**Kick-off: sprung drive wheel unit for automated guided vehicles**

Our customers build their own AGVs and want to buy traction as one unit that bolts under the chassis. Two units steer a vehicle by speed difference, while casters carry the rest. The wheel has to stay on the floor over joints and dips. We plan 300 units a year.

**Drive**
- 200 W from a 48 V supply.
- 1 m/s, with 145 N of pull at the floor continuously and twice that for starts, in both directions.
- The vehicle provides the driver, battery, stop circuit and parking brake. Our unit ends in plug-in leads.

**Load and floor**
- Each unit carries 60 kg of the vehicle.
- 20 mm of spring travel. From the level-floor position, the wheel must still pull 145 N in a dip 10 mm deep. Take a grip of 0.6 on dry sealed concrete.
- Floor joints give a 2 g knock on the 60 kg share.
- A skidding vehicle pushes the wheel sideways with 400 N, either way, under the rated load.

**Fit**
- Chassis interface: four M8 screws, 60 mm apart along the axle and 140 mm along travel. The chassis can be relieved for items standing up to 10 mm above the mounting face.
- Room, without leads: 240 mm along the axle, 195 mm along travel, and 220 mm high with the wheel hanging.
- At least 20 mm of ground clearance.
- No more than 10 kg, so that one person can hold it up to the chassis.

**Environment and service**
- Indoor halls, IP40.
- The tyre wears. The wheel must come off with hand tools while the unit stays in the vehicle.

Processes and suppliers are open. Please come back with a layout and a verdict on each point above.

## Design

## What the floor asks of the wheel

The rated share is 60 × 9.81 = 589 N, and the 2 g knock is 1177 N. The 400 N skid acts at floor level, so its lever matters more than its size. The wheel must also keep enough load in a dip: 145 N of pull at a grip of 0.6 needs 242 N on the floor.

## Choosing the layout

| Choice | Alternative | Why it loses |
|---|---|---|
| Block sliding on two vertical posts | Swing arm carrying the gearmotor | In 195 mm the arm is at most about 115 mm long. With its pivot at axle height, a 290 N start shifts the wheel load by 290 × 70/115 = 177 N, downward in one direction and upward in the other |
| Geared motor | Gearless hub motor | It must give 11.5 N m itself, 18 times the torque of the chosen motor |
| Spur stage, then planetary | Two planetary stages | A second ring, carrier and set of planets do the work of two gears |
| Overhung wheel | Wheel held on both sides | A 20 mm outer plate and its gap use up the 240 mm, and the plate must come off to change a tyre |

The wheel stands on one side of the block and the gearmotor on the other. The price is a tread centre 48.5 mm from the plane of the posts, which the guides feel all the time.

## Wheel size and reduction

A brushless motor gives 200 W at 3000 rpm, or 0.64 N m. A 12-tooth pinion drives a 48-tooth gear, 4:1. A sun of 18 teeth, three planets of 27 and a fixed ring of 72 add 5:1. At 20:1 and an estimated 90% efficiency, the wheel gets 11.5 N m at 150 rpm, and 23 N m at double current.

With this ratio a 140 mm tyre runs at 1.1 m/s and pulls 11.5/0.07 = 164 N. A 120 mm tyre reaches only 0.94 m/s; a 160 mm one pulls only 144 N. The spur stage puts the motor 18 mm above the axle.

## Spring and travel

The die spring has a rate of 33 N/mm and is fitted with 6 mm of preload. It gives 198 N with the wheel hanging and 33 × 26 = 858 N at full travel. The rated load settles at 589/33 − 6 = 12 mm, which leaves 8 mm for bumps. In a 10 mm dip the spring still gives 259 N, good for 155 N of pull before the slide's own weight is counted. A spring 10% stiffer gives 589 − 363 = 226 N, but the slide's weight of over 6 kg lifts the wheel load above 280 N. At 50 N/mm and the same preload the wheel would ride at 6 mm and leave the floor in that dip.

Upward travel ends on two 6 mm TPU rings, downward travel on washers at the feet of the posts. The rings grip the posts by friction. One may creep down, and the next full bump pushes it back up.

## Guides under an overhung wheel

Both posts lie in one plane, so only the height of the guides resists the wheel's tilt. Each post runs in two 20 mm ball bushes, 42 mm long, with their middles 46 mm apart. The pair's middle is 100 mm above the floor.

- Rated load: 589 × 0.0485/2 = 14 N m each.
- Start under that load: 290 × 0.1/2 = 14.5 N m at right angles to it, 20 N m together.
- Full travel: 858 × 0.0485/2 = 21 N m.
- 2 g knock: 1177 × 0.0485/2 = 29 N m.
- Outward skid: 14 + 400 × 0.1/2 = 34 N m.

One long bush of 80 mm on each post is rated at about 27 N m, so the last two could mark the posts. The next bush size is 40 mm outside and leaves walls of 2.5 mm in the 45 mm block. A thicker block moves the tyre farther out and raises the moment again. I keep the 20 mm size and set two short bushes apart.

Each short bush is rated at 1370 N static. Its balls bear over about 30 mm, and the outermost carry the most, so the pair takes 2 × 1370 × (23² + 30²/12)/38 = 43,600 N mm, or 44 N m. The skid also pushes each bush with 400/4 = 100 N, 7% of its rating, which leaves 40 N m against the 34. A spacer between the two passes the rebound up to the flanged bush. At full travel the screws under the posts are still 27.6 mm above the floor.

## Axle bearings and the wheel joint

Two 32004 taper roller bearings stand back to back, with load centres about 26 mm apart. The outer one carries 589 × 72/26 = 1.6 kN against a dynamic rating of 24 kN. Knock and skid together give (1177 × 72 + 400 × 70)/26 = 4.3 kN, against 27 kN static. Ball bearings of the same bore and outside would see about 5 kN, their whole static rating.

The output shaft is also the planet carrier, so the bearings must run without play. A ground spacer sets 0.02 mm of preload. Their cups are pressed into the aluminium nose with 0.04 mm of interference, so that they stay tight when it is warm.

One M8 screw of class 12.9, at 22 kN, clamps hub, seal sleeve, inner rings and spacer against the shaft's shoulder. The hub's face opens at about 120 N m; knock plus skid gives 1177 × 0.034 + 400 × 0.07 = 68 N m. Friction there holds about 33 N m against the 23 N m peak, and a key backs it up.

## Pieces and how they are made

At 300 units a year, milling and turning from stock need no casting tools. Bores that must line up are cut in one set-up.

| Pieces | Material | Process, and what it asks |
|---|---|---|
| Top plate, slide block | Aluminium 6061-T6 | Milled; both guide bores in one set-up |
| Gear case, front and rear shields | Aluminium 6061-T6 | Milled; pockets open to the cutter |
| Bearing nose | Aluminium 6061-T6 | Turned, both bearing seats in one chucking, then milled |
| Guide posts | Hardened shaft steel | Cut from ground shafting, ends faced and tapped |
| Wheel hub, rebound washers, seal sleeve | Steel C45 | Turned; sleeve hardened and ground |
| Output shaft, ring gear, wheel washer | 42CrMo4 | Turned from tempered stock; ring broached last, so it stays round |
| Pinion shaft, input gear, sun, planets | 16MnCr5 | Turned, hobbed, case-hardened, ground; needs run-out for the hob |
| Bearing, sun and bush spacers | 11SMnPb30 | Turned; bearing spacer ground to suit |
| Tyre | Urethane rubber | Cured on the hub, tread turned true |
| Buffers | TPU | Turned from tube |
| Thrust plate, rear cover | Spring steel, aluminium 5052-H32 | Laser cut |
| Hall board | FR4 | Etched and populated |

The block is about 0.5 litre of metal. In steel it would add 0.5 × (7.85 − 2.7) = 2.6 kg and break the 10 kg limit.

Bought parts include the ball bushes, spring, bearings, seals, stator and rotor set, pins, keys, circlips, screws and plugs.

## Leads that follow the stroke

Three phase cores and five sensor wires leave the rear shield in one 6.8 mm cable, through a strain relief bushing with two flats that stop it twisting. It ends in a power plug and a sensor plug. A free loop takes up the travel, but its 21 mm radius is only three cable diameters: a wider loop or a cable rated for that bend must be chosen. Three Hall latches read a magnet on the motor shaft. Flats on that shaft time the magnet to the rotor, so nobody sets it by hand.

## Building it and changing a tyre

1. Screw the flanged bushes to the block. Push spacers and lower bushes up against them from below, the lower bushes in retaining compound. Screw the posts to the plate and add buffers and spring. Two temporary M8 jack screws draw the block up until the rebound washers are on.
2. Build shaft, bearings and seal into the nose, put the wheel key in the shaft, and screw the nose into the block.
3. With the axle upright, mesh the planets in the open. Lower the case while turning the input gear until the sun drops between them.
4. Fit the closed motor with four long M8 screws, driven from behind past its scalloped corners.
5. Fit wheel, washer and screw.

A worn wheel comes off outboard after that one screw.

## Verdict on the brief

| Target | Verdict |
|---|---|
| 200 W, 48 V | Motor set is rated for both; winding temperature in the closed, fanless housing must be worked out, then measured |
| 1 m/s | Met, 1.1 m/s |
| 145 N, 290 N for starts | 164 and 329 N by calculation, in both directions; gear life to be tested |
| 60 kg, 20 mm travel | Met; rides at 12 mm |
| 145 N in a 10 mm dip | Met, at least 155 N of grip |
| 2 g knock | Met at the bushes by calculation: 29 N m, where they take 44; the posts' joints at the plate get the same 29 and aren't shown to hold it |
| 400 N skid | Met at the bushes by calculation: 34 N m outward, where they take 40; the posts' joints at the plate need a test |
| Chassis pattern, items to 10 mm | Met; two screw heads stand 8 mm proud |
| 240 × 195 × 220 mm | Met, 217 × 174 × 200 mm |
| 20 mm clearance | Met, 26 mm under the block |
| 10 kg | Met, estimated 8.4 kg |
| IP40 | To be tested |
| Wheel change in the vehicle | Met, one screw |
| 300 a year | Met; only the tyre needs a mould |

Weak spots that remain:
- Until the posts' joints at the plate have passed their test, the vehicle must not be driven over floor joints, nor pushed or skidded sideways on its drive wheels.
- An outward skid also puts about 46 N m on each post's single-screw joint at the plate, which needs a test. Before that, the screw's class and preload must be set and the moment that opens the joint worked out.
- The planets share load evenly only while the carrier runs on centre. I estimate 1.7 times the fair share on the worst one. That puts about 960 MPa on the sun's flanks at rated torque, against 1200 allowed for long running; starts at double torque exceed it briefly, at about 1360 MPa. The buyer must tell us how many starts to expect, so that gear life can be calculated before release. The gears also need an endurance test with the nose warm.
- The posts have the bushes' end seals but no bellows.

design.py (build123d, millimetres) builds the pieces and their assembly, and ends with product, the parts list, where each made piece names the folder of its shop programs. Its other words: bodies: what moves as one, the first standing still; joins: how the copies of a body hold; joints: a tree, each at 0 in the pose drawn; after: joints that move first; holds_by: the pair that keeps a setting, or hand, or load; flexible: thin and springy; stops: copies that meet at the end of a range; couples: gears, screws, belts and cables; springs: their two ends; cables: drawn only; order: each copy with the way it comes from, and how far; show: about six seconds of the product at work; stands: false if it is held, hung or bolted down; mounted: what a wall, door or bench holds; planet: wheels on a carrier; part_of: the larger machine; carries: the load of its use; yearly: how many are made in a year; spec: the ratings, loads, sizes and flows of such a product; drives: what moves each axis; tools: tool points with their payload. Part 1 of 2:

FILE: design.py
"""Sprung AGV drive wheel module: 200 W brushless motor, 20:1 spur and planetary reducer, 140 mm wheel, 20 mm of travel on two posts.

X is the axle, from the wheel to the motor; Y is the way of travel; the posts stand in the plane x = 0.
Pieces of the drive are drawn along their own Z, from the face that looks toward the wheel.
"""
import math

from build123d import *


# Shop standards
LEAD = 0.5  # lead-in and edge chamfer
BREAK = 0.3  # the same on small pieces
SLIP, SEAT, PRESS = 0.02, 0.01, 0.03  # off a sliding pilot; on a bearing seat (m5); on a press fit
SUN_SEAT = 0.009  # on the seat of the small 609 (m5)
GRIP = 0.02  # off a hole that holds a bought dowel
TIGHT = 0.01  # off a ground bore that grips a bearing seat or a needle cup (N6)
RELIEF_W, RELIEF_DEPTH = 1.3, 0.2  # grinding relief at a shoulder
PITCH = {3: 0.5, 4: 0.7, 5: 0.8, 6: 1, 8: 1.25}
TAP_DRILL = {3: 2.5, 4: 3.3, 5: 4.2, 6: 5, 8: 6.8}
CLEARANCE = {3: 3.4, 4: 4.5, 5: 5.5, 6: 6.6, 8: 9}
CAP_HEAD = {3: (5.5, 2.5), 4: (7, 3), 5: (8.5, 4), 8: (13, 6)}  # ISO 4762: head, key
BUTTON_HEAD = {3: (5.7, 1.65, 2), 8: (14, 4.4, 5)}  # ISO 7380: head, height, key
DRILL_POINT = 140
RUN_OUT = 3  # pitches of plain hole under a blind thread
REAM_STOCK, REAM_RUN_OUT = 0.2, 1  # the drilled hole is this much smaller and deeper than the reamed one

# Bought parts: bore, outside, width
OUTPUT_BEARING = (20, 42, 15)  # taper roller bearing 32004 X
SUN_BEARING = (9, 24, 7)  # 609
FRONT_BEARING = (12, 28, 8)  # 6001
REAR_BEARING = (10, 26, 8)  # 6000
SHAFT_SEAL = (30, 42, 7)  # DIN 3760 A
MOTOR_SEAL = (10, 17, 3)  # narrow grease seal; its track lies under the path of the hob that cuts the pinion
PLANET_SHIM = (6, 12, 0.5)  # DIN 988
WAVE_WASHER = (21.4, 25.6, 1.4)  # at its working height
SENSOR_MAGNET = (6, 22, 2.5)
# Inside of the taper roller bearing
TAPER_CUP_W, TAPER_EDGE = 12, 0.6  # outer ring's width, corner radius
TAPER_ANGLE, TAPER_LEAN = 14, 12  # of the outer raceway and of the rollers, from the axis
ROLLER_D, ROLLER_L, ROLLER_AT, ROLLERS = 5.2, 10, 7, 16  # the rollers' middle lies this far from the outer ring's back
# Washer ISO 7093 M3
LARGE_WASHER_HOLE = 3.2  # hole
LARGE_WASHER_D = 9  # outer diameter
LARGE_WASHER_T = 0.8  # thickness
# O-rings, NBR: each is squeezed 23 % and fills 77 % of its groove
ORING_CORD, ORING_GROOVE_W, ORING_GROOVE_DEPTH = 1.5, 2, 1.15
# Circlips DIN 471 and 472: groove, thickness, lug, width, plier hole, gap
SUN_CLIP = (8.6, 1, 3.3, 1.7, 1.2, 2)
CASE_CLIP = (25.2, 1.2, 4.4, 2.6, 2, 5.5)
CLIP_PLAY = 0.1  # in the groove
# Keys DIN 6885 A: width, length, depth in the shaft, depth in the hub
WHEEL_KEY = (6, 14, 3.5, 2.8)
GEAR_KEY = (3, 12, 1.8, 1.4)
# Hardened pins: diameter, length, length pressed in
PLANET_PIN = (6, 16, 6.5)  # ground to h5, the raceway of an HK0609
CASE_DOWEL = (4, 12, 7)  # ISO 8734
# Needle bearing HK0609
NEEDLE_BEARING_BORE = 6  # shaft diameter, inside the needles
NEEDLE_BEARING_OD = 10  # outside diameter, once pressed in
NEEDLE_BEARING_L = 9  # width
NEEDLE_BEARING_NEEDLE = 1.5  # needle diameter
NEEDLE_BEARING_N = 12  # needles
NEEDLE_BEARING_WALL = 0.5  # cup wall
# Strain relief bushing
STRAIN_RELIEF_BUSH_HOLE = 12  # panel hole, diameter
STRAIN_RELIEF_BUSH_FLATS = 10.8  # panel hole, across its two flats
STRAIN_RELIEF_BUSH_PANEL = 2.4  # thickest panel; the thinnest is 0.8
STRAIN_RELIEF_BUSH_HEAD = 15  # head, largest width
STRAIN_RELIEF_BUSH_HEAD_T = 6.4  # head stands out from the panel
STRAIN_RELIEF_BUSH_LENGTH = 16  # length in all
STRAIN_RELIEF_BUSH_CORD_W = 6.8  # cord width
STRAIN_RELIEF_BUSH_CORD_H = 6.8  # cord height; equal to the width if round

# Wheel
TYRE_D, TYRE_W, TYRE_EDGE = 140, 45, 5
RIM_D = 100
BOND_GROOVE_W, BOND_GROOVE_DEPTH, BOND_GROOVE_PITCH = 4, 1.5, 20  # key the tyre to the rim
CUP_D, CUP_DEPTH, CUP_FILLET, CUP_LIP = 87, 31, 10, 1
HUB_RECESS_D, HUB_RECESS_LIP = 28, 1.5
HUB_RECESS_DEPTH = 8  # takes the washer
HUB_BOSS_D, HUB_BOSS_FILLET = 30, 2  # its face is clamped on the seal sleeve and carries the wheel's moment
HUB_BORE = OUTPUT_BEARING[0]
WHEEL_WASHER = (8.4, 27, 6)  # bore, outside, thickness
WHEEL_SCREW_L = 35  # M8, 12.9, tightened to 22 kN
WHEEL_GAP = 3.5  # tyre to block
AXLE_Z = TYRE_D / 2

# Slide block
BLOCK_T, BLOCK_L, BLOCK_H = 45, 174, 110
BLOCK_FOOT, BLOCK_SLOPE_H = 70, 35
AXLE_DROP = 66  # below the block's top
BLOCK_TOP = AXLE_Z + AXLE_DROP
POST_PITCH = 122
JACK_PITCH = 47  # two M8 screws draw the spring together for fitting, and come out again
BOSS_HOLE_D = 36
NOSE_SINK_D, NOSE_SINK = 9.5, 5  # behind the wheel
FLANGE_THREAD_L, BOLT_THREAD_L, JACK_THREAD_L = 12, 17, 16

# Top plate
PLATE_W, PLATE_L, PLATE_T, PLATE_CORNER = 75, 170, 22, 4
CHASSIS_HOLES = (60, 140)  # four M8
JACK_SINK_D = 15
JACK_SINK_DEPTH = 10
POST_RECESS = 4
GAP = 34  # block to plate, wheel hanging
PLATE_Z = BLOCK_TOP + GAP

# Guides and spring
POST_D = 20
POST_THREAD_L = 16  # M8 at both ends
REBOUND_WASHER = (8.4, 31, 4)  # bore, outside, thickness; it catches the bush by its steel sleeve
BUSH_D, BUSH_FLANGE, BUSH_FLANGE_D, BUSH_FLANGE_T = 32, 42, 54, 8  # square-flange ball bush, size 20
BUSH_L, BUSH_SPAN = 42, 88  # two short ones on each post, and their length from end to end, for the moment of the overhung wheel
BUSH_SPACER = (28, 31.9, BUSH_SPAN - 2 * BUSH_L)  # bore, outside, length; it passes the rebound to the flanged bush
BUSH_PCD, BUSH_SINK_D, BUSH_SINK = 43, 9, 5.1
BUSH_RING_D, BUSH_SEAL_D = 28, 24
BUSH_SEAL_T, BUSH_SEAL_GRIP, BUSH_PLAY = 1.5, 0.5, 0.04
BUFFER_D, BUFFER_T = 40, 6
BUFFER_GRIP = 0.5
BUFFER_LIFT = 7
SPRING_D, SPRING_WIRE, SPRING_PITCH = 21.5, (5, 2.7), 4.4  # die spring of size 22, medium load
SPRING_FREE, SPRING_RATE = 90, 33  # mm and N/mm
SPRING_POCKET_D = 22.5
BLOCK_POCKET, PLATE_POCKET = 33, 17
SPRING_FITTED = BLOCK_POCKET + GAP + PLATE_POCKET
BUSH_TOP = BLOCK_TOP + BUSH_FLANGE_T
POST_FOOT = BUSH_TOP - BUSH_SPAN
POST_L = PLATE_Z + POST_RECESS - POST_FOOT
STROKE = PLATE_Z - BUSH_TOP - BUFFER_T
PAYLOAD_KG, GRAVITY = 60, 9.81  # the vehicle's share that rests on the spring
PRELOAD = SPRING_FREE - SPRING_FITTED
RIDE = round(PAYLOAD_KG * GRAVITY / SPRING_RATE - PRELOAD)  # of the stroke, under that load on a level floor

# Gears, 20 degree involute
MODULE, PRESSURE_ANGLE, BACKLASH = 0.6, 20, 0.04
PINION_TEETH, GEAR_TEETH, PINION_SHIFT = 12, 48, 0.3
SUN_TEETH, PLANET_TEETH, PLANETS = 18, 27, 3
RING_TEETH = SUN_TEETH + 2 * PLANET_TEETH
OFFSET = MODULE * (PINION_TEETH + GEAR_TEETH) / 2  # the motor lies this far over the axle
ORBIT = MODULE * (SUN_TEETH + PLANET_TEETH) / 2
SPUR_RATIO, PLANET_RATIO = GEAR_TEETH / PINION_TEETH, 1 + RING_TEETH / SUN_TEETH
MOTOR_Z = AXLE_Z + OFFSET
PINION_W, GEAR_W, SUN_W, PLANET_W, RING_W = 9, 8, 12, 10, 12
GEAR_STEP_D, GEAR_STEP_L = 13, 1  # bears on the inner ring of the sun bearing
GEAR_HUB_D, GEAR_HUB_L = 17, 5
GEAR_L = GEAR_STEP_L + GEAR_W + GEAR_HUB_L
RING_D = 50  # the bore in the case
RING_FLOAT, RING_PLAY = 0.3, 0.3  # across and along the axle: the ring is clear of the case, and its dogs centre it
DOG_W, DOG_L, DOG_BORE, DOG_PLAY = 10, 4, 45, 0.15  # four dogs lead the ring's torque into the nose
RING_LIP_D, RING_LIP_L = 47, 0.7  # centres the thrust plate
THRUST_T, THRUST_HOLE_D, THRUST_PLAY = 1, 14, 0.3
SUN_SPACER = (9.1, 12, 7)  # bore, outside, length; it spreads the sun bearings
SUN_TAIL = 2.2  # beyond the input gear

# Gear case, 90 mm frame
FRAME, FRAME_CORNER, CASE_L = 90, 6, 65.5
BOLT_PCD = 104  # four M8
RING_SEAT_DEPTH = 27
MOTOR_PILOT_D, SPUR_ROOM_DEPTH = 80, 17
GREASE_POCKET_R, GREASE_POCKET_W, GREASE_POCKET_ARC, GREASE_POCKET_DEPTH = 40, 20, 70, 48
CASE_DOWEL_AT, MOTOR_DOWEL_AT = (24, 38), (-24, 38)  # they clock the case on the block and the motor on the case

# Bearing nose and output shaft
NOSE_D, NOSE_L, NOSE_SEAT_DEPTH = 60, 36.5, 37  # the seat in the block is deeper, so the case lies on the block
NOSE_PCD, NOSE_THREAD_L = 51, 11  # four M5
NOSE_ORING_AT = 39.5  # it enters the case after the sun has found its mesh
NOSE_RIB_D = 36  # between the outer rings, which stand back to back
NOSE_GRIP = 0.04  # off the seats of the outer rings (P7), so that the warm aluminium still keeps the carrier on centre
SEAL_SLEEVE = (OUTPUT_BEARING[0] - TIGHT, SHAFT_SEAL[0], 8)  # bore, outside, length
BEARING_SPACER = (20.1, 26, 4)  # between the inner rings, ground to suit each pair for 0.02 of preload as pressed and clamped
WHEEL_SEAT_L = 17
WHEEL_FREE_D, WHEEL_FREE_L, WHEEL_THREAD_L = 8.5, 16, 31  # the screw runs free under the key, so that it has length to stretch
SHOULDER_D, SHOULDER_L = 28, 2
CARRIER_D, CARRIER_T = 40, 8

# Motor
FLAT_W, SCALLOP_R, FLAT_EDGE = 55, 10, 1.5
FRONT_SHIELD_T, STATOR_L, REAR_SHIELD_L = 12, 18, 24
MOTOR_FLANGE_T = 10  # the square part of the front shield; behind it the corners are scalloped
REGISTER_D, LUG_H = 98, 2  # the shields' lugs grip a register on each end of the stack
COVER_T = 2
PILOT_L, PILOT_BORE, PILOT_ORING_AT = 5, 72, -3.5
WINDING_ROOM_D, FRONT_ROOM_DEPTH, REAR_ROOM_DEPTH = 76, 8, 9
BEARING_BOSS_D, REAR_BOSS_GAP = 36, 2
SEAL_SEAT_CHAMFER = 1  # clears the inner ring of the front bearing
REAR_LIP_D = 19
TIE_HOLES, TIE_SINK_D, TIE_SINK = (78, 42), 7.5, 4.5  # four M4
COVER_HOLES, COVER_THREAD_L = (42, 78), 7  # four M3
SLOTS, STATOR_BORE, SLOT_D, TOOTH_W, TOOTH_TIP, SLOT_MOUTH = 12, 50, 72, 7, 2, 2
COIL_R, COIL_DEPTH, COIL_T, COIL_END = 28, 7, 3.5, 7
POLES, AIR_GAP, MAGNET_T, MAGNET_GAP, ROTOR_BORE, ROTOR_L = 10, 0.5, 3, 2, 14, 17
ROTOR_HOLE_D, ROTOR_HOLE_R = 8, 14
ROTOR_FLAT, MAGNET_FLAT = 6, 2.5  # from the axis; two flats in line time the sensor magnet to the rotor's poles
NECK_D, NECK_L, NECK_RADIUS = 6, 7.5, 1  # run-out for the hob
COLLAR_D, COLLAR_L, TAIL_D, TAIL_THREAD_L = 16, 1, 9.6, 7
BOARD_ROOM_DEPTH, BOARD_POST_D, BOARD_POST_H = 11, 7, 1
BOARD_D, BOARD_HOLE_D, BOARD_T, BOARD_FLAT = 54, 12, 1.6, 19
BOARD_SCREW_R, BOARD_SCREW_ANGLES, BOARD_SCREW_HOLE = 22, (30, 150, 270), 3.2
HALL_R, HALL_GAP = 9, 2.4  # magnet over the board
HALL_TURN = 3  # degrees past the middle of a tooth, so that the latches switch alike in both directions
WINDOW_W, WINDOW_FOOT, WINDOW_CORNER = 22, 22, 4.5
CORD_HOLE_AT = 15
CORD_WALL = 2.2
CORD_HOLE_D, CORD_HOLE_FLATS = STRAIN_RELIEF_BUSH_HOLE, STRAIN_RELIEF_BUSH_FLATS
CORD_TAIL = STRAIN_RELIEF_BUSH_LENGTH - STRAIN_RELIEF_BUSH_HEAD_T

# Cable and plugs
CABLE_D, PHASE_D, HALL_WIRE_D, SLEEVE_D = STRAIN_RELIEF_BUSH_CORD_W, 1.8, 1, 5
RISE_R, LOOP_R = 26, 21  # the cable's loop gives the slack for the stroke
SHEATH_END_X, SLEEVE_X, SLEEVE_L = 110, 129, 8
PLUG_X, PLUG_Y, PLUG_Z = 161, 36, 166
HALL_BOW = (22, -4, -2)  # from the sheath's end to where the sensor wires turn down
POWER_PLUG = (4.2, 2, 20)  # pitch, ways a row, length
SENSOR_PLUG = (3, 3, 14)
SENSOR_PLUG_X, SENSOR_PLUG_Z = 154, 128
SOCKET_PITCH, SOCKET_WAYS, SOCKET_SET_BACK = 1.25, 5, 1  # JST GH on the Hall board
SOCKET_W, SOCKET_L, SOCKET_H, SOCKET_WALL = 9.5, 4.1, 4.3, 0.9
BOARD_PLUG_L, BARB, PLUG_PLAY = 5.7, (3, 1, 0.4), 0.05

# Stations along the axle
WHEEL_X = -BLOCK_T / 2 - WHEEL_GAP - TYRE_W
CASE_X = BLOCK_T / 2
NOSE_X = CASE_X - NOSE_SEAT_DEPTH
HUB_L = NOSE_X - WHEEL_X
SHAFT_X = NOSE_X - WHEEL_SEAT_L
OUTER_BEARING_X = NOSE_X + SEAL_SLEEVE[2]
SPACER_X = OUTER_BEARING_X + OUTPUT_BEARING[2]
INNER_BEARING_X = SPACER_X + BEARING_SPACER[2]
SHOULDER_X = INNER_BEARING_X + OUTPUT_BEARING[2]
CARRIER_FACE_X = SHOULDER_X + SHOULDER_L + CARRIER_T
PLANET_X = CARRIER_FACE_X + PLANET_SHIM[2]
THRUST_X = CASE_X + RING_SEAT_DEPTH - THRUST_T
RING_X = THRUST_X - RING_W
NOSE_END = RING_X - RING_PLAY - NOSE_X
SUN_BEARING_X = PLANET_X + SUN_W
SUN_SPACER_X = SUN_BEARING_X + SUN_BEARING[2]
GEAR_BEARING_X = SUN_SPACER_X + SUN_SPACER[2]
CASE_CLIPS_X = (SUN_SPACER_X, GEAR_BEARING_X - CASE_CLIP[1])
GEAR_X = GEAR_BEARING_X + SUN_BEARING[2]
SUN_CLIP_X = GEAR_X + GEAR_L
PINION_X = GEAR_X + GEAR_STEP_L + (GEAR_W - PINION_W) / 2
SHIELD_X = CASE_X + CASE_L
STATOR_X = SHIELD_X + FRONT_SHIELD_T
FRONT_BEARING_X = STATOR_X - FRONT_BEARING[2]
REAR_X = STATOR_X + STATOR_L
REAR_BEARING_X = REAR_X + REAR_BOSS_GAP
COVER_X = REAR_X + REAR_SHIELD_L
BOARD_X = COVER_X - BOARD_ROOM_DEPTH + BOARD_POST_H
MAGNET_X = BOARD_X + BOARD_T + HALL_GAP
CORD_X = REAR_X + CORD_HOLE_AT


def polar(radius, angle):
    return radius * math.cos(math.radians(angle)), radius * math.sin(math.radians(angle))


def grid(dx, dy):
    return [(-dx / 2, -dy / 2), (dx / 2, -dy / 2), (dx / 2, dy / 2), (-dx / 2, dy / 2)]


def tip_d(teeth, shift=0):
    return MODULE * (teeth + 2 + 2 * shift)


def groove(d, root, start, width):
    """The four corners of a groove in the diameter d, in the order of travel."""
    return [(d, start), (root, start), (root, start + width), (d, start + width)]


def oring_groove(bore, start):
    """In a spigot that slides into this bore."""
    return groove(bore - SLIP, bore - 2 * ORING_GROOVE_DEPTH, start, ORING_GROOVE_W)


def relief(d, shoulder, way):
    """A grinding relief in the seat d, which lies before (way -1) or after (way 1) its shoulder."""
    root = d - 2 * RELIEF_DEPTH
    return [(root, shoulder), (root, shoulder + way * RELIEF_W), (d, shoulder + way * RELIEF_W)][::way]


# Hole patterns
POSTS = [(0, -POST_PITCH / 2), (0, POST_PITCH / 2)]
JACKS = [(0, -JACK_PITCH / 2), (0, JACK_PITCH / 2)]
FLANGE_SCREWS = [(x + u, y + v) for x, y in POSTS for u, v in (polar(BUSH_PCD / 2, 45 + 90 * k) for k in range(4))]
BOLTS = [polar(BOLT_PCD / 2, 45 + 90 * k) for k in range(4)]
NOSE_SCREWS = [polar(NOSE_PCD / 2, 45 + 90 * k) for k in range(4)]
BOARD_SCREWS = [polar(BOARD_SCREW_R, angle) for angle in BOARD_SCREW_ANGLES]
HALL_ANGLES = [angle + HALL_TURN for angle in BOARD_SCREW_ANGLES]
PLANET_PINS = [polar(ORBIT, 360 / PLANETS * k) for k in range(PLANETS)]

# Turned profiles, front to back: (diameter, z), with a third number for a chamfer or, if negative, a radius
HUB_OUTSIDE = [
    (RIM_D, 0),
    *(corner for side in (-1, 1) for corner in groove(RIM_D, RIM_D - 2 * BOND_GROOVE_DEPTH, (TYRE_W + side * BOND_GROOVE_PITCH - BOND_GROOVE_W) / 2, BOND_GROOVE_W)),
    (RIM_D, TYRE_W), (HUB_BOSS_D, TYRE_W, -HUB_BOSS_FILLET), (HUB_BOSS_D, HUB_L, LEAD)]
HUB_INSIDE = [
    (CUP_D, 0, CUP_LIP), (CUP_D, CUP_DEPTH, -CUP_FILLET), (HUB_RECESS_D, CUP_DEPTH, HUB_RECESS_LIP), (HUB_RECESS_D, CUP_DEPTH + HUB_RECESS_DEPTH),
    (HUB_BORE, CUP_DEPTH + HUB_RECESS_DEPTH, BREAK), (HUB_BORE, HUB_L, BREAK)]
NOSE_OUTSIDE = [(NOSE_D - SLIP, 0, LEAD), (NOSE_D - SLIP, NOSE_L), (RING_D - SLIP, NOSE_L), *oring_groove(RING_D, NOSE_ORING_AT), (RING_D - SLIP, NOSE_END, LEAD)]
NOSE_BORE, TAPER_SEAT_D = OUTPUT_BEARING[1], OUTPUT_BEARING[1] - NOSE_GRIP
RIB_FRONT, RIB_BACK = SPACER_X - NOSE_X, INNER_BEARING_X - NOSE_X
NOSE_INSIDE = [
    (NOSE_BORE, 0, LEAD), (NOSE_BORE, RIB_FRONT - TAPER_CUP_W), (TAPER_SEAT_D, RIB_FRONT - TAPER_CUP_W), (TAPER_SEAT_D, RIB_FRONT), (NOSE_RIB_D, RIB_FRONT),
    (NOSE_RIB_D, RIB_BACK), (TAPER_SEAT_D, RIB_BACK), (TAPER_SEAT_D, RIB_BACK + TAPER_CUP_W), (NOSE_BORE, RIB_BACK + TAPER_CUP_W + LEAD), (NOSE_BORE, NOSE_END, LEAD)]
JOURNAL_D = OUTPUT_BEARING[0] + SEAT
SHAFT_OUTSIDE = [
    (HUB_BORE - SLIP, 0, LEAD), (HUB_BORE - SLIP, WHEEL_SEAT_L), (JOURNAL_D, WHEEL_SEAT_L + BREAK),
    *relief(JOURNAL_D, SHOULDER_X - SHAFT_X, -1), (SHOULDER_D, SHOULDER_X - SHAFT_X), (SHOULDER_D, SHOULDER_X + SHOULDER_L - SHAFT_X, -LEAD),
    (CARRIER_D, SHOULDER_X + SHOULDER_L - SHAFT_X, LEAD), (CARRIER_D, CARRIER_FACE_X - SHAFT_X, LEAD)]
RING_TIP_D = MODULE * (RING_TEETH - 2)
RING_OUTSIDE = [(RING_D - RING_FLOAT, -DOG_L, BREAK), (RING_D - RING_FLOAT, RING_W + RING_LIP_L, BREAK)]
RING_INSIDE = [(DOG_BORE, -DOG_L), (DOG_BORE, 0), (RING_TIP_D, 0), (RING_TIP_D, RING_W, LEAD), (RING_LIP_D, RING_W), (RING_LIP_D, RING_W + RING_LIP_L)]
SUN_SEAT_D, GEAR_BORE, SUN_L = SUN_BEARING[0] + SUN_SEAT, SUN_BEARING[0] - TIGHT, SUN_CLIP_X + SUN_TAIL - PLANET_X
SUN_OUTSIDE = [
    (tip_d(SUN_TEETH), 0, LEAD), (tip_d(SUN_TEETH), SUN_W), *relief(SUN_SEAT_D, SUN_W, 1),
    *groove(SUN_SEAT_D, SUN_CLIP[0], SUN_CLIP_X - PLANET_X, SUN_CLIP[1] + CLIP_PLAY), (SUN_SEAT_D, SUN_L, BREAK)]
GEAR_TIP_D = tip_d(GEAR_TEETH, -PINION_SHIFT)
GEAR_OUTSIDE = [
    (GEAR_STEP_D, 0, BREAK), (GEAR_STEP_D, GEAR_STEP_L), (GEAR_TIP_D, GEAR_STEP_L, BREAK),
    (GEAR_TIP_D, GEAR_L - GEAR_HUB_L, BREAK), (GEAR_HUB_D, GEAR_L - GEAR_HUB_L, -LEAD), (GEAR_HUB_D, GEAR_L, BREAK)]
PILOT_OUTSIDE = [(MOTOR_PILOT_D - SLIP, -PILOT_L, LEAD), *oring_groove(MOTOR_PILOT_D, PILOT_ORING_AT), (MOTOR_PILOT_D - SLIP, 0)]
MOTOR_SHAFT_L = MAGNET_X + SENSOR_MAGNET[2] - BREAK - PINION_X  # it ends inside the magnet, which the screw clamps
MOTOR_SHAFT_OUTSIDE = [
    (tip_d(PINION_TEETH, PINION_SHIFT), 0, BREAK), (tip_d(PINION_TEETH, PINION_SHIFT), PINION_W), (NECK_D, PINION_W, -NECK_RADIUS), (NECK_D, PINION_W + NECK_L, -NECK_RADIUS),
    (MOTOR_SEAL[0], PINION_W + NECK_L, BREAK), *relief(MOTOR_SEAL[0], FRONT_BEARING_X - PINION_X, -1),
    (FRONT_BEARING[0] + SEAT, FRONT_BEARING_X - PINION_X, BREAK), *relief(FRONT_BEARING[0] + SEAT, STATOR_X - PINION_X, -1),
    (COLLAR_D, STATOR_X - PINION_X), (COLLAR_D, STATOR_X + COLLAR_L - PINION_X), *relief(ROTOR_BORE + PRESS, STATOR_X + COLLAR_L - PINION_X, 1),
    (ROTOR_BORE + PRESS, REAR_BEARING_X - PINION_X, BREAK), *relief(REAR_BEARING[0] + SEAT, REAR_BEARING_X - PINION_X, 1),
    (REAR_BEARING[0] + SEAT, REAR_BEARING_X + REAR_BEARING[2] - PINION_X), (TAIL_D, REAR_BEARING_X + REAR_BEARING[2] + LEAD - PINION_X), (TAIL_D, MAGNET_X - PINION_X),
    (SENSOR_MAGNET[0] - 2 * SLIP, MAGNET_X - PINION_X, -LEAD), (SENSOR_MAGNET[0] - 2 * SLIP, MOTOR_SHAFT_L, BREAK)]
MOTOR_SHAFT_FLATS = [(ROTOR_FLAT - SLIP, STATOR_X + COLLAR_L - PINION_X), (MAGNET_FLAT - SLIP, MAGNET_X - PINION_X)]  # from the axis, and the shoulder that each starts at
WHEEL_KEY_AT = WHEEL_SEAT_L / 2  # middles of the keyways, from their shafts' front ends
GEAR_KEY_AT = GEAR_X + GEAR_L / 2 - PLANET_X


def tube(d, length, edge=BREAK):
    """The profile of one plain diameter, chamfered at both ends."""
    return [(d, 0, edge), (d, length, edge)]


# Sketches that several pieces share
def half_section(outside, inside=None):
    """The section of a turned piece on one side of its Z axis."""
    corners = outside + (inside or [(0, outside[0][1]), (0, outside[-1][1])])[::-1]
    with BuildSketch(Plane.XZ) as section:
        Polygon(*[(d / 2, z) for d, z, *_ in corners], align=None)
        for d, z, *edge in corners:
            if edge and edge[0]:
                corner = section.vertices().sort_by_distance((d / 2, z, 0))[0]
                chamfer(corner, edge[0]) if edge[0] > 0 else fillet(corner, -edge[0])
    return section.sketch


def blind_hole(d, depth, pilot, deeper):
    """The profile of a tapped or reamed hole, with its pilot and the drill's point, from z = 0 inward."""
    point = pilot / 2 / math.tan(math.radians(DRILL_POINT / 2))
    return [(d + 2 * BREAK, 0), (d, BREAK), (d, depth), (pilot, depth), (pilot, depth + deeper), (0, depth + deeper + point)]


def tapped(size, depth):
    return blind_hole(size, depth, TAP_DRILL[size], RUN_OUT * PITCH[size])


def reamed(d, depth):
    return blind_hole(d, depth, round(d - REAM_STOCK, 1), REAM_RUN_OUT)


def bored(d, depth, lead=LEAD):
    """The profile of a flat-bottomed bore with its lead-in."""
    return [(d + 2 * lead, 0), (d, lead), (d, depth), (0, depth)]


def through(d, length, lead=BREAK):
    """The profile of a hole that is chamfered at both ends."""
    return [(d + 2 * lead, 0), (d, lead), (d, length - lead), (d + 2 * lead, length), (0, length)]


def hole(profile, down=False):
    """The solid that a hole takes away, along +Z or down from z = 0."""
    with BuildPart() as cutter:
        revolve(half_section([(d, -z if down else z) for d, z in profile], [(0, 0)]), Axis.Z)
    return cutter.part


def gear_flank(teeth, shift=0, internal=False):
    """Root, if it lies inside the base circle, and three points of the involute of a flank, the last at its tip, as (radius, half angle); for a ring, of the gap between two teeth."""
    alpha, pitch_r = math.radians(PRESSURE_ANGLE), MODULE * teeth / 2
    base_r = pitch_r * math.cos(alpha)
    root_r, tip_r = (pitch_r + MODULE * (k + shift) for k in ((-1, 1.25) if internal else (-1.25, 1)))
    thickness = MODULE * (math.pi / 2 + 2 * shift * math.tan(alpha)) + (BACKLASH if internal else -BACKLASH)
    involute = lambda a: math.tan(a) - a
    half = lambda r: math.degrees(thickness / (2 * pitch_r) + involute(alpha) - involute(math.acos(min(base_r / r, 1))))
    start = max(root_r, base_r)
    return [(r, half(r)) for r in ([root_r] if root_r < base_r else []) + [start, (start + tip_r) / 2, tip_r]]


def gear_outline(teeth, shift=0, internal=False):
    """Involute teeth, the first on +X."""
    flank, edges = gear_flank(teeth, shift, internal), []
    (root_r, root_half), tip_r, step = flank[0], flank[-1][0], 360 / teeth
    for k in range(teeth):
        for side in (-1, 1):
            points = [polar(r, k * step + side * half) for r, half in flank]
            edges += [Edge.make_line(*points[:2])] * (len(points) > 3) + [Edge.make_three_point_arc(*points[-3:])]
        edges.append(Edge.make_three_point_arc(*(polar(tip_r, k * step + side * flank[-1][1]) for side in (-1, 0, 1))))
        edges.append(Edge.make_three_point_arc(*(polar(root_r, k * step + angle) for angle in (root_half, step / 2, step - root_half))))
    with BuildSketch() as outline:
        add(Face(Wire(edges)))
    return outline.sketch


def frame_outline():
    with BuildSketch() as outline:
        RectangleRounded(FRAME, FRAME, FRAME_CORNER)
    return outline.sketch


def motor_outline():
    """The frame with its corners scalloped for the heads of the long screws."""
    with BuildSketch() as outline:
        Rectangle(FRAME, FLAT_W)
        Rectangle(FLAT_W, FRAME)
        corners = outline.vertices().sort_by_distance((0, 0, 0))
        fillet(corners[:4], SCALLOP_R)
        fillet(outline.vertices().sort_by_distance((0, 0, 0))[-8:], FLAT_EDGE)
    return outline.sketch


def lug_outline():
    with BuildSketch() as outline:
        add(motor_outline())
        Circle(REGISTER_D / 2, mode=Mode.SUBTRACT)
    return outline.sketch


def plate_outline():
    with BuildSketch() as outline:
        Rectangle(PLATE_W, PLATE_L)
        chamfer(outline.vertices(), PLATE_CORNER)
    return outline.sketch


def block_outline():
    """Seen along the axle, from the middle of the top."""
    with BuildSketch() as outline:
        side = [(BLOCK_FOOT / 2, -BLOCK_H), (BLOCK_L / 2, BLOCK_SLOPE_H - BLOCK_H), (BLOCK_L / 2, 0)]
        Polygon(*side, *[(-u, v) for u, v in side[::-1]], align=None)
    return outline.sketch


def grease_pocket_outline():
    with BuildSketch() as outline:
        SlotArc(Edge.make_three_point_arc(*((u, v - OFFSET) for u, v in (polar(GREASE_POCKET_R, 90 + k * GREASE_POCKET_ARC / 2) for k in (-1, 0, 1)))), GREASE_POCKET_W)
    return outline.sketch


def window_outline():
    """The leads' way through the rear shield, which leaves a thin wall for the bushing."""
    with BuildSketch() as outline:
        with Locations((0, WINDOW_FOOT)):
            RectangleRounded(WINDOW_W, FRAME / 2 - CORD_WALL - WINDOW_FOOT, WINDOW_CORNER, align=(Align.CENTER, Align.MIN))
    return outline.sketch


def cord_hole_outline():
    """The bushing's hole, whose two flats keep the cable from twisting."""
    with BuildSketch() as outline:
        with Locations((0, CORD_HOLE_AT)):
            Circle(CORD_HOLE_D / 2)
            Rectangle(2 * CORD_HOLE_D, CORD_HOLE_FLATS, mode=Mode.INTERSECT)
    return outline.sketch


def keyseat(key, shaft_d, at):
    """The floor of a closed keyway on the +X side of a shaft."""
    with BuildSketch(Plane.YZ.offset(shaft_d / 2 - key[2])) as floor:
        with Locations((0, at)):
            SlotOverall(key[1], key[0], rotation=90)
    return floor.sketch


def keyway(key, bore):
    """The section of a hub's keyway, toward +X."""
    with BuildSketch() as section:
        Rectangle(bore / 2 + key[3], key[0], align=(Align.MIN, Align.CENTER))
    return section.sketch


def d_bore(d, flat):
    """A round hole with one flat, toward +X."""
    with BuildSketch() as section:
        Circle(d / 2)
        with Locations((flat, 0)):
            Rectangle(d, d, align=(Align.MIN, Align.CENTER), mode=Mode.SUBTRACT)
    return section.sketch


def dog_slot():
    """The section of a slot across the nose's end, with its lead-in."""
    half = (DOG_W + DOG_PLAY) / 2
    side = [(half, NOSE_END - DOG_L), (half, NOSE_END - LEAD), (half + LEAD, NOSE_END)]
    with BuildSketch() as section:
        Polygon(*side, *[(-u, v) for u, v in side[::-1]], align=None)
    return section.sketch


# Suspension
def make_top_plate():
    with BuildPart() as plate:
        extrude(plate_outline(), PLATE_T)
        chamfer(plate.edges().filter_by(Plane.XY), LEAD)
        with Locations(*grid(*CHASSIS_HOLES)):
            add(hole(through(8, PLATE_T, LEAD)), mode=Mode.SUBTRACT)
        with Locations(*POSTS, *JACKS):
            Hole(CLEARANCE[8] / 2)
        with Locations(*POSTS):  # recesses that place the posts
            add(hole(bored(POST_D + SLIP, POST_RECESS)), mode=Mode.SUBTRACT)
        add(hole(bored(SPRING_POCKET_D, PLATE_POCKET)), mode=Mode.SUBTRACT)
        with Locations(*[(x, y, PLATE_T) for x, y in JACKS]):
            add(hole(bored(JACK_SINK_D, JACK_SINK_DEPTH, BREAK), down=True), mode=Mode.SUBTRACT)
    return plate.part


def make_slide_block():
    """Origin: the middle of the top face."""
    with BuildPart() as block:
        extrude(Plane.YZ * block_outline(), BLOCK_T / 2, both=True)
        chamfer(block.edges().filter_by(Plane.YZ), LEAD)
        with Locations(*POSTS):  # H7 seats of the ball bushes, open below
            add(hole(bored(BUSH_D, BLOCK_H), down=True), mode=Mode.SUBTRACT)
        with Locations(*FLANGE_SCREWS):
            add(hole(tapped(5, FLANGE_THREAD_L), down=True), mode=Mode.SUBTRACT)
        with Locations(*JACKS):
            add(hole(tapped(8, JACK_THREAD_L), down=True), mode=Mode.SUBTRACT)
        add(hole(bored(SPRING_POCKET_D, BLOCK_POCKET, BREAK), down=True), mode=Mode.SUBTRACT)
        with Locations(Plane.YZ.offset(BLOCK_T / 2)):  # the gearmotor's face, 90 mm frame
            with Locations((0, -AXLE_DROP)):
                add(hole(bored(NOSE_D, NOSE_SEAT_DEPTH), down=True), mode=Mode.SUBTRACT)
                Hole(BOSS_HOLE_D / 2)
            with Locations((0, OFFSET - AXLE_DROP)):
                with Locations(*BOLTS):
                    add(hole(tapped(8, BOLT_THREAD_L), down=True), mode=Mode.SUBTRACT)
                with Locations(CASE_DOWEL_AT):
                    add(hole(reamed(CASE_DOWEL[0] + SLIP, CASE_DOWEL[2]), down=True), mode=Mode.SUBTRACT)
        with Locations(Plane((-BLOCK_T / 2, 0, -AXLE_DROP), x_dir=(0, 1, 0), z_dir=(-1, 0, 0))):  # screws of the bearing nose
            with Locations(*NOSE_SCREWS):
                CounterBoreHole(CLEARANCE[5] / 2, NOSE_SINK_D / 2, NOSE_SINK, BLOCK_T - NOSE_SEAT_DEPTH)
    return block.part


def make_guide_post():
    with BuildPart() as post:
        revolve(half_section(tube(POST_D, POST_L, LEAD)), Axis.Z)
        add(hole(tapped(8, POST_THREAD_L)), mode=Mode.SUBTRACT)
        with Locations((0, 0, POST_L)):
            add(hole(tapped(8, POST_THREAD_L), down=True), mode=Mode.SUBTRACT)
    return post.part


def make_rebound_washer():
    bore, outside, thick = REBOUND_WASHER
    with BuildPart() as washer:
        revolve(half_section(tube(outside, thick), tube(bore, thick, 0)), Axis.Z)
    return washer.part


def make_buffer():
    with BuildPart() as buffer:
        revolve(half_section(tube(BUFFER_D, BUFFER_T, 0), tube(POST_D - BUFFER_GRIP, BUFFER_T, 0)), Axis.Z)
    return buffer.part


def make_ball_bush():
    """Origin: the flange's seat."""
    with BuildPart() as bush:
        with BuildSketch():
            Rectangle(BUSH_FLANGE, BUSH_FLANGE)
            Circle(BUSH_FLANGE_D / 2, mode=Mode.INTERSECT)
        extrude(amount=BUSH_FLANGE_T)
        chamfer(bush.edges().group_by(Axis.Z)[-1], BREAK)
        revolve(half_section([(BUSH_D, BUSH_FLANGE_T - BUSH_L, LEAD), (BUSH_D, 0)]), Axis.Z)
        Hole((POST_D + BUSH_PLAY) / 2)
        with Locations((0, 0, BUSH_FLANGE_T)):
            with PolarLocations(BUSH_PCD / 2, 4, 45):
                CounterBoreHole(CLEARANCE[5] / 2, BUSH_SINK_D / 2, BUSH_SINK, BUSH_FLANGE_T)
        with Locations((0, 0, BUSH_FLANGE_T), (0, 0, BUSH_FLANGE_T - BUSH_L)):  # end rings and seals lie a little inside the sleeve
            Cylinder(BUSH_RING_D / 2, 2 * LEAD, mode=Mode.SUBTRACT)
            Cylinder(BUSH_SEAL_D / 2, 2 * (LEAD + BUSH_SEAL_T), mode=Mode.SUBTRACT)
    return bush.part


def make_lower_bush():
    """The same bush without a flange. Origin: its lower end."""
    with BuildPart() as bush:
        revolve(half_section(tube(BUSH_D, BUSH_L, LEAD), tube(POST_D + BUSH_PLAY, BUSH_L, 0)), Axis.Z)
        with Locations((0, 0, 0), (0, 0, BUSH_L)):
            Cylinder(BUSH_RING_D / 2, 2 * LEAD, mode=Mode.SUBTRACT)
            Cylinder(BUSH_SEAL_D / 2, 2 * (LEAD + BUSH_SEAL_T), mode=Mode.SUBTRACT)
    return bush.part


def make_bush_spacer():
    return make_ring(*BUSH_SPACER, BREAK)


def make_die_spring():
    """Flat wire, ends closed and ground; drawn at its fitted length."""
    wide, thick = SPRING_WIRE
    with BuildPart() as spring:
        with BuildLine() as coil:
            Helix(SPRING_PITCH, SPRING_FITTED - thick - 2 * BREAK, (SPRING_D - wide) / 2, center=(0, 0, thick / 2 + BREAK))
        with BuildSketch(Plane.XZ):
            with Locations(((SPRING_D - wide) / 2, thick / 2 + BREAK)):
                RectangleRounded(wide - 2 * SLIP, thick, thick / 3)
        sweep(path=coil.line, is_frenet=True)
        for z in (0, SPRING_FITTED - thick / 2):
            revolve(half_section(*([(d, z), (d, z + thick / 2)] for d in (SPRING_D + BREAK, SPRING_D - 2 * wide - BREAK))), Axis.Z)
    return spring.part


# Wheel
def make_wheel_hub():
    with BuildPart() as hub:
        revolve(half_section(HUB_OUTSIDE, HUB_INSIDE), Axis.Z)
        extrude(keyway(WHEEL_KEY, HUB_BORE), HUB_L, mode=Mode.SUBTRACT)
    return hub.part


def make_wheel_washer():
    bore, outside, thick = WHEEL_WASHER
    with BuildPart() as washer:
        revolve(half_section(tube(outside, thick, LEAD), tube(bore, thick, 0)), Axis.Z)
    return washer.part


def make_tyre():
    with BuildPart() as tyre:
        revolve(half_section(tube(TYRE_D, TYRE_W, -TYRE_EDGE), HUB_OUTSIDE[:-2]), Axis.Z)
    return tyre.part


# Reducer
def make_gear_case():
    """Origin: on the motor's axis, in the face that lies on the block."""
    with BuildPart() as case:
        extrude(frame_outline(), CASE_L)
        chamfer(case.edges().filter_by(Plane.XY), BREAK)
        with Locations(*BOLTS):
            Hole(CLEARANCE[8] / 2)
        with Locations((0, -OFFSET)):  # seats of nose, ring gear and sun bearings
            add(hole(bored(RING_D, RING_SEAT_DEPTH)), mode=Mode.SUBTRACT)
            with Locations((0, 0, RING_SEAT_DEPTH)):
                add(hole(through(SUN_BEARING[1], CASE_L - SPUR_ROOM_DEPTH - RING_SEAT_DEPTH)), mode=Mode.SUBTRACT)
            with Locations(*[(0, 0, x + CASE_CLIP[1] / 2 - CASE_X) for x in CASE_CLIPS_X]):
                Cylinder(CASE_CLIP[0] / 2, CASE_CLIP[1] + CLIP_PLAY, mode=Mode.SUBTRACT)
        with Locations(CASE_DOWEL_AT):
            add(hole(reamed(CASE_DOWEL[0] - GRIP, CASE_DOWEL[2])), mode=Mode.SUBTRACT)
        with Locations((0, 0, CASE_L)):  # the motor's pilot, and room for the spur stage
            add(hole(bored(MOTOR_PILOT_D, SPUR_ROOM_DEPTH), down=True), mode=Mode.SUBTRACT)
            with Locations(MOTOR_DOWEL_AT):
                add(hole(reamed(CASE_DOWEL[0] - GRIP, CASE_DOWEL[2]), down=True), mode=Mode.SUBTRACT)
        extrude(Plane.XY.offset(CASE_L - GREASE_POCKET_DEPTH) * grease_pocket_outline(), GREASE_POCKET_DEPTH, dir=(0, 0, 1), mode=Mode.SUBTRACT)
    return case.part


def make_bearing_nose():
    with BuildPart() as nose:
        revolve(half_section(NOSE_OUTSIDE, NOSE_INSIDE), Axis.Z)
        with Locations(*NOSE_SCREWS):
            add(hole(tapped(5, NOSE_THREAD_L)), mode=Mode.SUBTRACT)
        for plane in (Plane.XZ, Plane.YZ):
            extrude(plane * dog_slot(), NOSE_D / 2, both=True, mode=Mode.SUBTRACT)
    return nose.part


def make_bearing_spacer():
    return make_ring(*BEARING_SPACER, BREAK)


def make_seal_sleeve():
    """The seal's hardened track, and the collar that the hub is clamped on."""
    bore, outside, length = SEAL_SLEEVE
    with BuildPart() as sleeve:
        revolve(half_section(tube(outside, length, LEAD), tube(bore, length)), Axis.Z)
    return sleeve.part


def make_sun_spacer():
    return make_ring(*SUN_SPACER, BREAK)


def make_output_shaft():
    """One piece with the planet carrier."""
    with BuildPart() as shaft:
        revolve(half_section(SHAFT_OUTSIDE), Axis.Z)
        add(hole(tapped(8, WHEEL_THREAD_L)), mode=Mode.SUBTRACT)
        add(hole(bored(WHEEL_FREE_D, WHEEL_FREE_L)), mode=Mode.SUBTRACT)
        extrude(keyseat(WHEEL_KEY, HUB_BORE, WHEEL_KEY_AT), WHEEL_KEY[0], mode=Mode.SUBTRACT)
        with Locations(*[(x, y, CARRIER_FACE_X - SHAFT_X) for x, y in PLANET_PINS]):
            add(hole(bored(PLANET_PIN[0] - PRESS, PLANET_PIN[2], BREAK), down=True), mode=Mode.SUBTRACT)
            Hole((PLANET_PIN[0] - REAM_STOCK) / 2, PLANET_PIN[2] + LEAD)
    return shaft.part


def make_ring_gear():
    """Origin: at the front end of the teeth, from which the dogs stand out."""
    with BuildPart() as ring:
        revolve(half_section(RING_OUTSIDE, RING_INSIDE), Axis.Z)
        extrude(gear_outline(RING_TEETH, internal=True), RING_W, dir=(0, 0, 1), mode=Mode.SUBTRACT)
        with BuildSketch():
            Circle(RING_D)
            Rectangle(2 * RING_D, DOG_W, mode=Mode.SUBTRACT)
            Rectangle(DOG_W, 2 * RING_D, mode=Mode.SUBTRACT)
        extrude(amount=-DOG_L, mode=Mode.SUBTRACT)
    return ring.part


def make_planet():
    with BuildPart() as planet:
        revolve(half_section(tube(tip_d(PLANET_TEETH), PLANET_W), tube(NEEDLE_BEARING_OD - TIGHT, PLANET_W)), Axis.Z)
        extrude(gear_outline(PLANET_TEETH), PLANET_W, dir=(0, 0, 1), mode=Mode.INTERSECT)
    return planet.part


def make_thrust_plate():
    with BuildPart() as plate:
        with BuildSketch():
            Circle(RING_LIP_D / 2 - THRUST_PLAY)
            Circle(THRUST_HOLE_D / 2, mode=Mode.SUBTRACT)
        extrude(amount=THRUST_T)
    return plate.part


def make_sun_shaft():
    with BuildPart() as shaft:
        revolve(half_section(SUN_OUTSIDE), Axis.Z)
        extrude(gear_outline(SUN_TEETH), SUN_L, dir=(0, 0, 1), mode=Mode.INTERSECT)
        extrude(keyseat(GEAR_KEY, SUN_BEARING[0], GEAR_KEY_AT), GEAR_KEY[0], mode=Mode.SUBTRACT)
    return shaft.part


def make_input_gear():
    with BuildPart() as gear:
        revolve(half_section(GEAR_OUTSIDE, tube(GEAR_BORE, GEAR_L)), Axis.Z)
        extrude(gear_outline(GEAR_TEETH, -PINION_SHIFT), GEAR_L, dir=(0, 0, 1), mode=Mode.INTERSECT)
        extrude(keyway(GEAR_KEY, SUN_BEARING[0]), GEAR_L, mode=Mode.SUBTRACT)
    return gear.part


# Motor
def make_motor_shaft():
    with BuildPart() as shaft:
        revolve(half_section(MOTOR_SHAFT_OUTSIDE), Axis.Z)
        with BuildSketch() as gaps:
            Circle(COLLAR_D / 2)
            add(gear_outline(PINION_TEETH, PINION_SHIFT), mode=Mode.SUBTRACT)
        extrude(gaps.sketch, PINION_W, dir=(0, 0, 1), mode=Mode.SUBTRACT)
        for flat, start in MOTOR_SHAFT_FLATS:
            with Locations((flat, 0, start)):
                Box(COLLAR_D, COLLAR_D, MOTOR_SHAFT_L, align=(Align.MIN, Align.CENTER, Align.MIN), mode=Mode.SUBTRACT)
        with Locations((0, 0, MOTOR_SHAFT_L)):
            add(hole(tapped(3, TAIL_THREAD_L), down=True), mode=Mode.SUBTRACT)
    return shaft.part


def make_front_shield():
    """Origin: in the face that lies on the gear case."""
    with BuildPart() as shield:
        extrude(frame_outline(), MOTOR_FLANGE_T)
        chamfer(shield.edges().group_by(Axis.Z)[0], BREAK)
        extrude(Plane.XY.offset(MOTOR_FLANGE_T) * motor_outline(), FRONT_SHIELD_T - MOTOR_FLANGE_T)
        extrude(Plane.XY.offset(FRONT_SHIELD_T) * lug_outline(), LUG_H)
        revolve(half_section(PILOT_OUTSIDE, [(PILOT_BORE, -PILOT_L), (PILOT_BORE, 0)]), Axis.Z)
        with BuildSketch(Plane.XY.offset(FRONT_SHIELD_T)):  # room for the end windings
            Circle(WINDING_ROOM_D / 2)
            Circle(BEARING_BOSS_D / 2, mode=Mode.SUBTRACT)
        extrude(amount=-FRONT_ROOM_DEPTH, mode=Mode.SUBTRACT)
        with Locations((0, 0, FRONT_SHIELD_T)):
            add(hole(bored(*FRONT_BEARING[1:]), down=True), mode=Mode.SUBTRACT)
        with Locations((0, 0, FRONT_BEARING_X - SHIELD_X)):
            add(hole(bored(MOTOR_SEAL[1], MOTOR_SEAL[2], SEAL_SEAT_CHAMFER), down=True), mode=Mode.SUBTRACT)
        add(hole(bored(MOTOR_SEAL[1], FRONT_SHIELD_T, BREAK)), mode=Mode.SUBTRACT)  # seat of the seal
        with Locations(*BOLTS):
            Hole(CLEARANCE[8] / 2)
        with Locations(*grid(*TIE_HOLES)):
            add(hole(through(4, FRONT_SHIELD_T)), mode=Mode.SUBTRACT)
        with Locations(MOTOR_DOWEL_AT):
            add(hole(through(CASE_DOWEL[0] + SLIP, FRONT_SHIELD_T)), mode=Mode.SUBTRACT)
    return shield.part

def make_rear_shield():
    """Origin: in the face that lies on the stator."""
    floor = REAR_SHIELD_L - BOARD_ROOM_DEPTH
    with BuildPart() as shield:
        extrude(motor_outline(), REAR_SHIELD_L)
        extrude(lug_outline(), -LUG_H)
        with BuildSketch():  # room for the end windings
            Circle(WINDING_ROOM_D / 2)
            Circle(BEARING_BOSS_D / 2, mode=Mode.SUBTRACT)
        extrude(amount=REAR_ROOM_DEPTH, mode=Mode.SUBTRACT)
        Hole(WINDING_ROOM_D / 2, REAR_BOSS_GAP)
        with Locations((0, 0, REAR_BOSS_GAP)):
            add(hole(bored(REAR_BEARING[1], REAR_BEARING[2] + WAVE_WASHER[2])), mode=Mode.SUBTRACT)
        with BuildSketch(Plane.XY.offset(floor)):  # room for the board, which stands on three posts
            Circle(WINDING_ROOM_D / 2)
        extrude(amount=BOARD_ROOM_DEPTH, mode=Mode.SUBTRACT)
        with BuildSketch(Plane.XY.offset(floor)):
            with Locations(*BOARD_SCREWS):
                Circle(BOARD_POST_D / 2)
        extrude(amount=BOARD_POST_H)
        with Locations(*BOARD_SCREWS):
            Hole(3 / 2)
        Hole(REAR_LIP_D / 2)
        extrude(window_outline(), REAR_SHIELD_L, mode=Mode.SUBTRACT)
        with Locations((0, 0, REAR_SHIELD_L)):
            with Locations(*grid(*TIE_HOLES)):
                CounterBoreHole(CLEARANCE[4] / 2, TIE_SINK_D / 2, TIE_SINK, REAR_SHIELD_L)
            with Locations(*grid(*COVER_HOLES)):
                add(hole(tapped(3, COVER_THREAD_L), down=True), mode=Mode.SUBTRACT)
        extrude(Plane.XZ.offset(-FRAME / 2) * cord_hole_outline(), 2 * CORD_WALL, dir=(0, -1, 0), mode=Mode.SUBTRACT)
    return shield.part


def make_rear_cover():
    with BuildPart() as cover:
        extrude(motor_outline(), COVER_T)
        with Locations(*grid(*COVER_HOLES)):
            Hole(CLEARANCE[3] / 2)
    return cover.part


def make_hall_board():
    with BuildPart() as board:
        with BuildSketch():
            Circle(BOARD_D / 2)
            with Locations((0, BOARD_FLAT)):  # the socket stands at this edge
                Rectangle(BOARD_D, BOARD_D, align=(Align.CENTER, Align.MIN), mode=Mode.SUBTRACT)
            Circle(BOARD_HOLE_D / 2, mode=Mode.SUBTRACT)
            with Locations(*BOARD_SCREWS):
                Circle(BOARD_SCREW_HOLE / 2, mode=Mode.SUBTRACT)
        extrude(amount=BOARD_T)
    return board.part


def make_stator():
    with BuildPart() as stator:
        extrude(motor_outline(), STATOR_L)
        for z in (0, STATOR_L - LUG_H):  # a register is turned on each end
            with BuildSketch(Plane.XY.offset(z)):
                Circle(FRAME)
                Circle((REGISTER_D - SLIP) / 2, mode=Mode.SUBTRACT)
            extrude(amount=LUG_H, mode=Mode.SUBTRACT)
        with BuildSketch():  # slots
            Circle(SLOT_D / 2)
            Circle(STATOR_BORE / 2 + TOOTH_TIP, mode=Mode.SUBTRACT)
            with PolarLocations(COIL_R, SLOTS):
                Rectangle(SLOT_D / 2, TOOTH_W, mode=Mode.SUBTRACT)
            with PolarLocations(STATOR_BORE / 2, SLOTS, 180 / SLOTS):
                Rectangle(3 * TOOTH_TIP, SLOT_MOUTH)
            Circle(STATOR_BORE / 2)
        extrude(amount=STATOR_L, mode=Mode.SUBTRACT)
        with Locations(*grid(*TIE_HOLES)):
            Hole(CLEARANCE[4] / 2)
    return stator.part


def make_winding():
    """One coil round each tooth, from +X toward +Y in the order A a b B C c a A B b c C; a small letter is wound the other way."""
    with BuildPart() as coil:
        with BuildSketch(Plane.YZ.offset(COIL_R)):
            with Locations((0, STATOR_L / 2)):
                RectangleRounded(TOOTH_W + 2 * COIL_T, STATOR_L + 2 * COIL_END, 1.5 * COIL_T)
                Rectangle(TOOTH_W, STATOR_L, mode=Mode.SUBTRACT)
        extrude(amount=COIL_DEPTH)
    with BuildPart() as winding:
        with PolarLocations(0, SLOTS):
            add(coil.part)
    return winding.part


def make_rotor_core():
    with BuildPart() as core:
        revolve(half_section(tube(STATOR_BORE - 2 * (AIR_GAP + MAGNET_T), ROTOR_L, 0)), Axis.Z)
        extrude(d_bore(ROTOR_BORE, ROTOR_FLAT), ROTOR_L, mode=Mode.SUBTRACT)
        with PolarLocations(ROTOR_HOLE_R, POLES // 2):
            Hole(ROTOR_HOLE_D / 2)
    return core.part


def make_rotor_magnets():
    with BuildPart() as magnets:
        with BuildSketch():
            Circle(STATOR_BORE / 2 - AIR_GAP)
            Circle(STATOR_BORE / 2 - AIR_GAP - MAGNET_T, mode=Mode.SUBTRACT)
            with PolarLocations(STATOR_BORE / 2, POLES):
                Rectangle(4 * MAGNET_T, MAGNET_GAP, mode=Mode.SUBTRACT)
        extrude(amount=ROTOR_L)
    return magnets.part


def make_sensor_magnet():
    """Magnetised with a change of pole at its flat, as the rotor has."""
    bore, outside, thick = SENSOR_MAGNET
    with BuildPart() as magnet:
        revolve(half_section(tube(outside, thick, LEAD)), Axis.Z)
        extrude(d_bore(bore, MAGNET_FLAT), thick, mode=Mode.SUBTRACT)
        chamfer([edge for face in magnet.faces().filter_by(Plane.XY) for edge in face.inner_wires()[0].edges()], LEAD)
    return magnet.part


def make_plug(pitch, ways, length):
    """A two-row crimp housing with keyed towers and a latch; the wires enter at z = 0."""
    with BuildPart() as plug:
        with BuildSketch():
            RectangleRounded((ways + 0.3) * pitch, 2.3 * pitch, LEAD)
        extrude(amount=0.6 * length)
        with BuildSketch() as towers:
            with GridLocations(pitch, pitch, ways, 2):
                Rectangle(0.85 * pitch, 0.85 * pitch)
            chamfer(towers.vertices().group_by(Axis.Y)[0], 0.2 * pitch)
        extrude(amount=length)
        with BuildSketch():
            with GridLocations(pitch, pitch, ways, 2):
                Rectangle(0.6 * pitch, 0.6 * pitch)
        extrude(amount=length, mode=Mode.SUBTRACT)
        with BuildSketch(Plane.YZ):
            latch = [(1.1, 0.35), (1.5, 0.35), (1.6, 0.05), (1.9, 0.05), (1.8, 0.5), (1.7, 0.95), (1.3, 0.85), (1.5, 0.8), (1.5, 0.5), (1.1, 0.5)]
            Polygon(*[(u * pitch, v * length) for u, v in latch], align=None)
        extrude(amount=0.4 * pitch, both=True)
    return plug.part


def make_board_socket():
    """Origin: the middle of the mouth's lower edge; the mouth looks toward +Y."""
    with BuildPart() as socket:
        Box(SOCKET_W, SOCKET_L, SOCKET_H, align=(Align.CENTER, Align.MAX, Align.MIN))
        with Locations((0, 0, SOCKET_H / 2)):
            Box(SOCKET_W - 2 * SOCKET_WALL, 2 * (SOCKET_L - SOCKET_WALL), SOCKET_H - 2 * SOCKET_WALL, mode=Mode.SUBTRACT)
        with Locations((0, -SOCKET_L / 2 + BREAK, SOCKET_H)):  # the latch's window
            Box(BARB[0] + 4 * PLUG_PLAY, BARB[1] + 4 * PLUG_PLAY, SOCKET_H, mode=Mode.SUBTRACT)
    return socket.part


def make_board_plug():
    """Origin: that of its socket."""
    top, barb_end = SOCKET_H - SOCKET_WALL - PLUG_PLAY, (BARB[1] - SOCKET_L) / 2 + BREAK
    with BuildPart() as plug:
        with Locations((0, SOCKET_WALL - SOCKET_L, SOCKET_H / 2)):
            Box(SOCKET_W - 2 * (SOCKET_WALL + PLUG_PLAY), BOARD_PLUG_L, 2 * top - SOCKET_H, align=(Align.CENTER, Align.MIN, Align.CENTER))
        with BuildSketch(Plane.YZ):
            Polygon((barb_end - BARB[1], top), (barb_end, top), (barb_end, top + BARB[2]), align=None)
        extrude(amount=BARB[0] / 2, both=True)
    return plug.part


# Standard parts
def make_ring(bore, outside, width, edge=0):
    with BuildPart() as ring:
        revolve(half_section(tube(outside, width, edge), tube(bore, width, edge)), Axis.Z)
    return ring.part


def make_bearing_ring(size, outer):
    bore, outside, width = size
    split = bore + 0.32 * (outside - bore)
    with BuildPart() as ring:
        revolve(half_section(tube(outside, width), tube(split + LEAD, width, 0)) if outer else half_section(tube(split, width, 0), tube(bore, width)), Axis.Z)
    return ring.part


def taper_race(angle, z):
    """The diameter at z of a cone that meets the axis where the rollers' own axes do."""
    apex = ROLLER_AT - sum(OUTPUT_BEARING[:2]) / 4 / math.tan(math.radians(TAPER_LEAN))
    return 2 * (z - apex) * math.tan(math.radians(angle))


def make_taper_outer_ring():
    """Origin: its back, the thick end."""
    outside = [(OUTPUT_BEARING[1], 0, -TAPER_EDGE), (OUTPUT_BEARING[1], TAPER_CUP_W, BREAK)]
    with BuildPart() as ring:
        revolve(half_section(outside, [(taper_race(TAPER_ANGLE, z) + 2 * SLIP, z) for z in (0, TAPER_CUP_W)]), Axis.Z)
    return ring.part
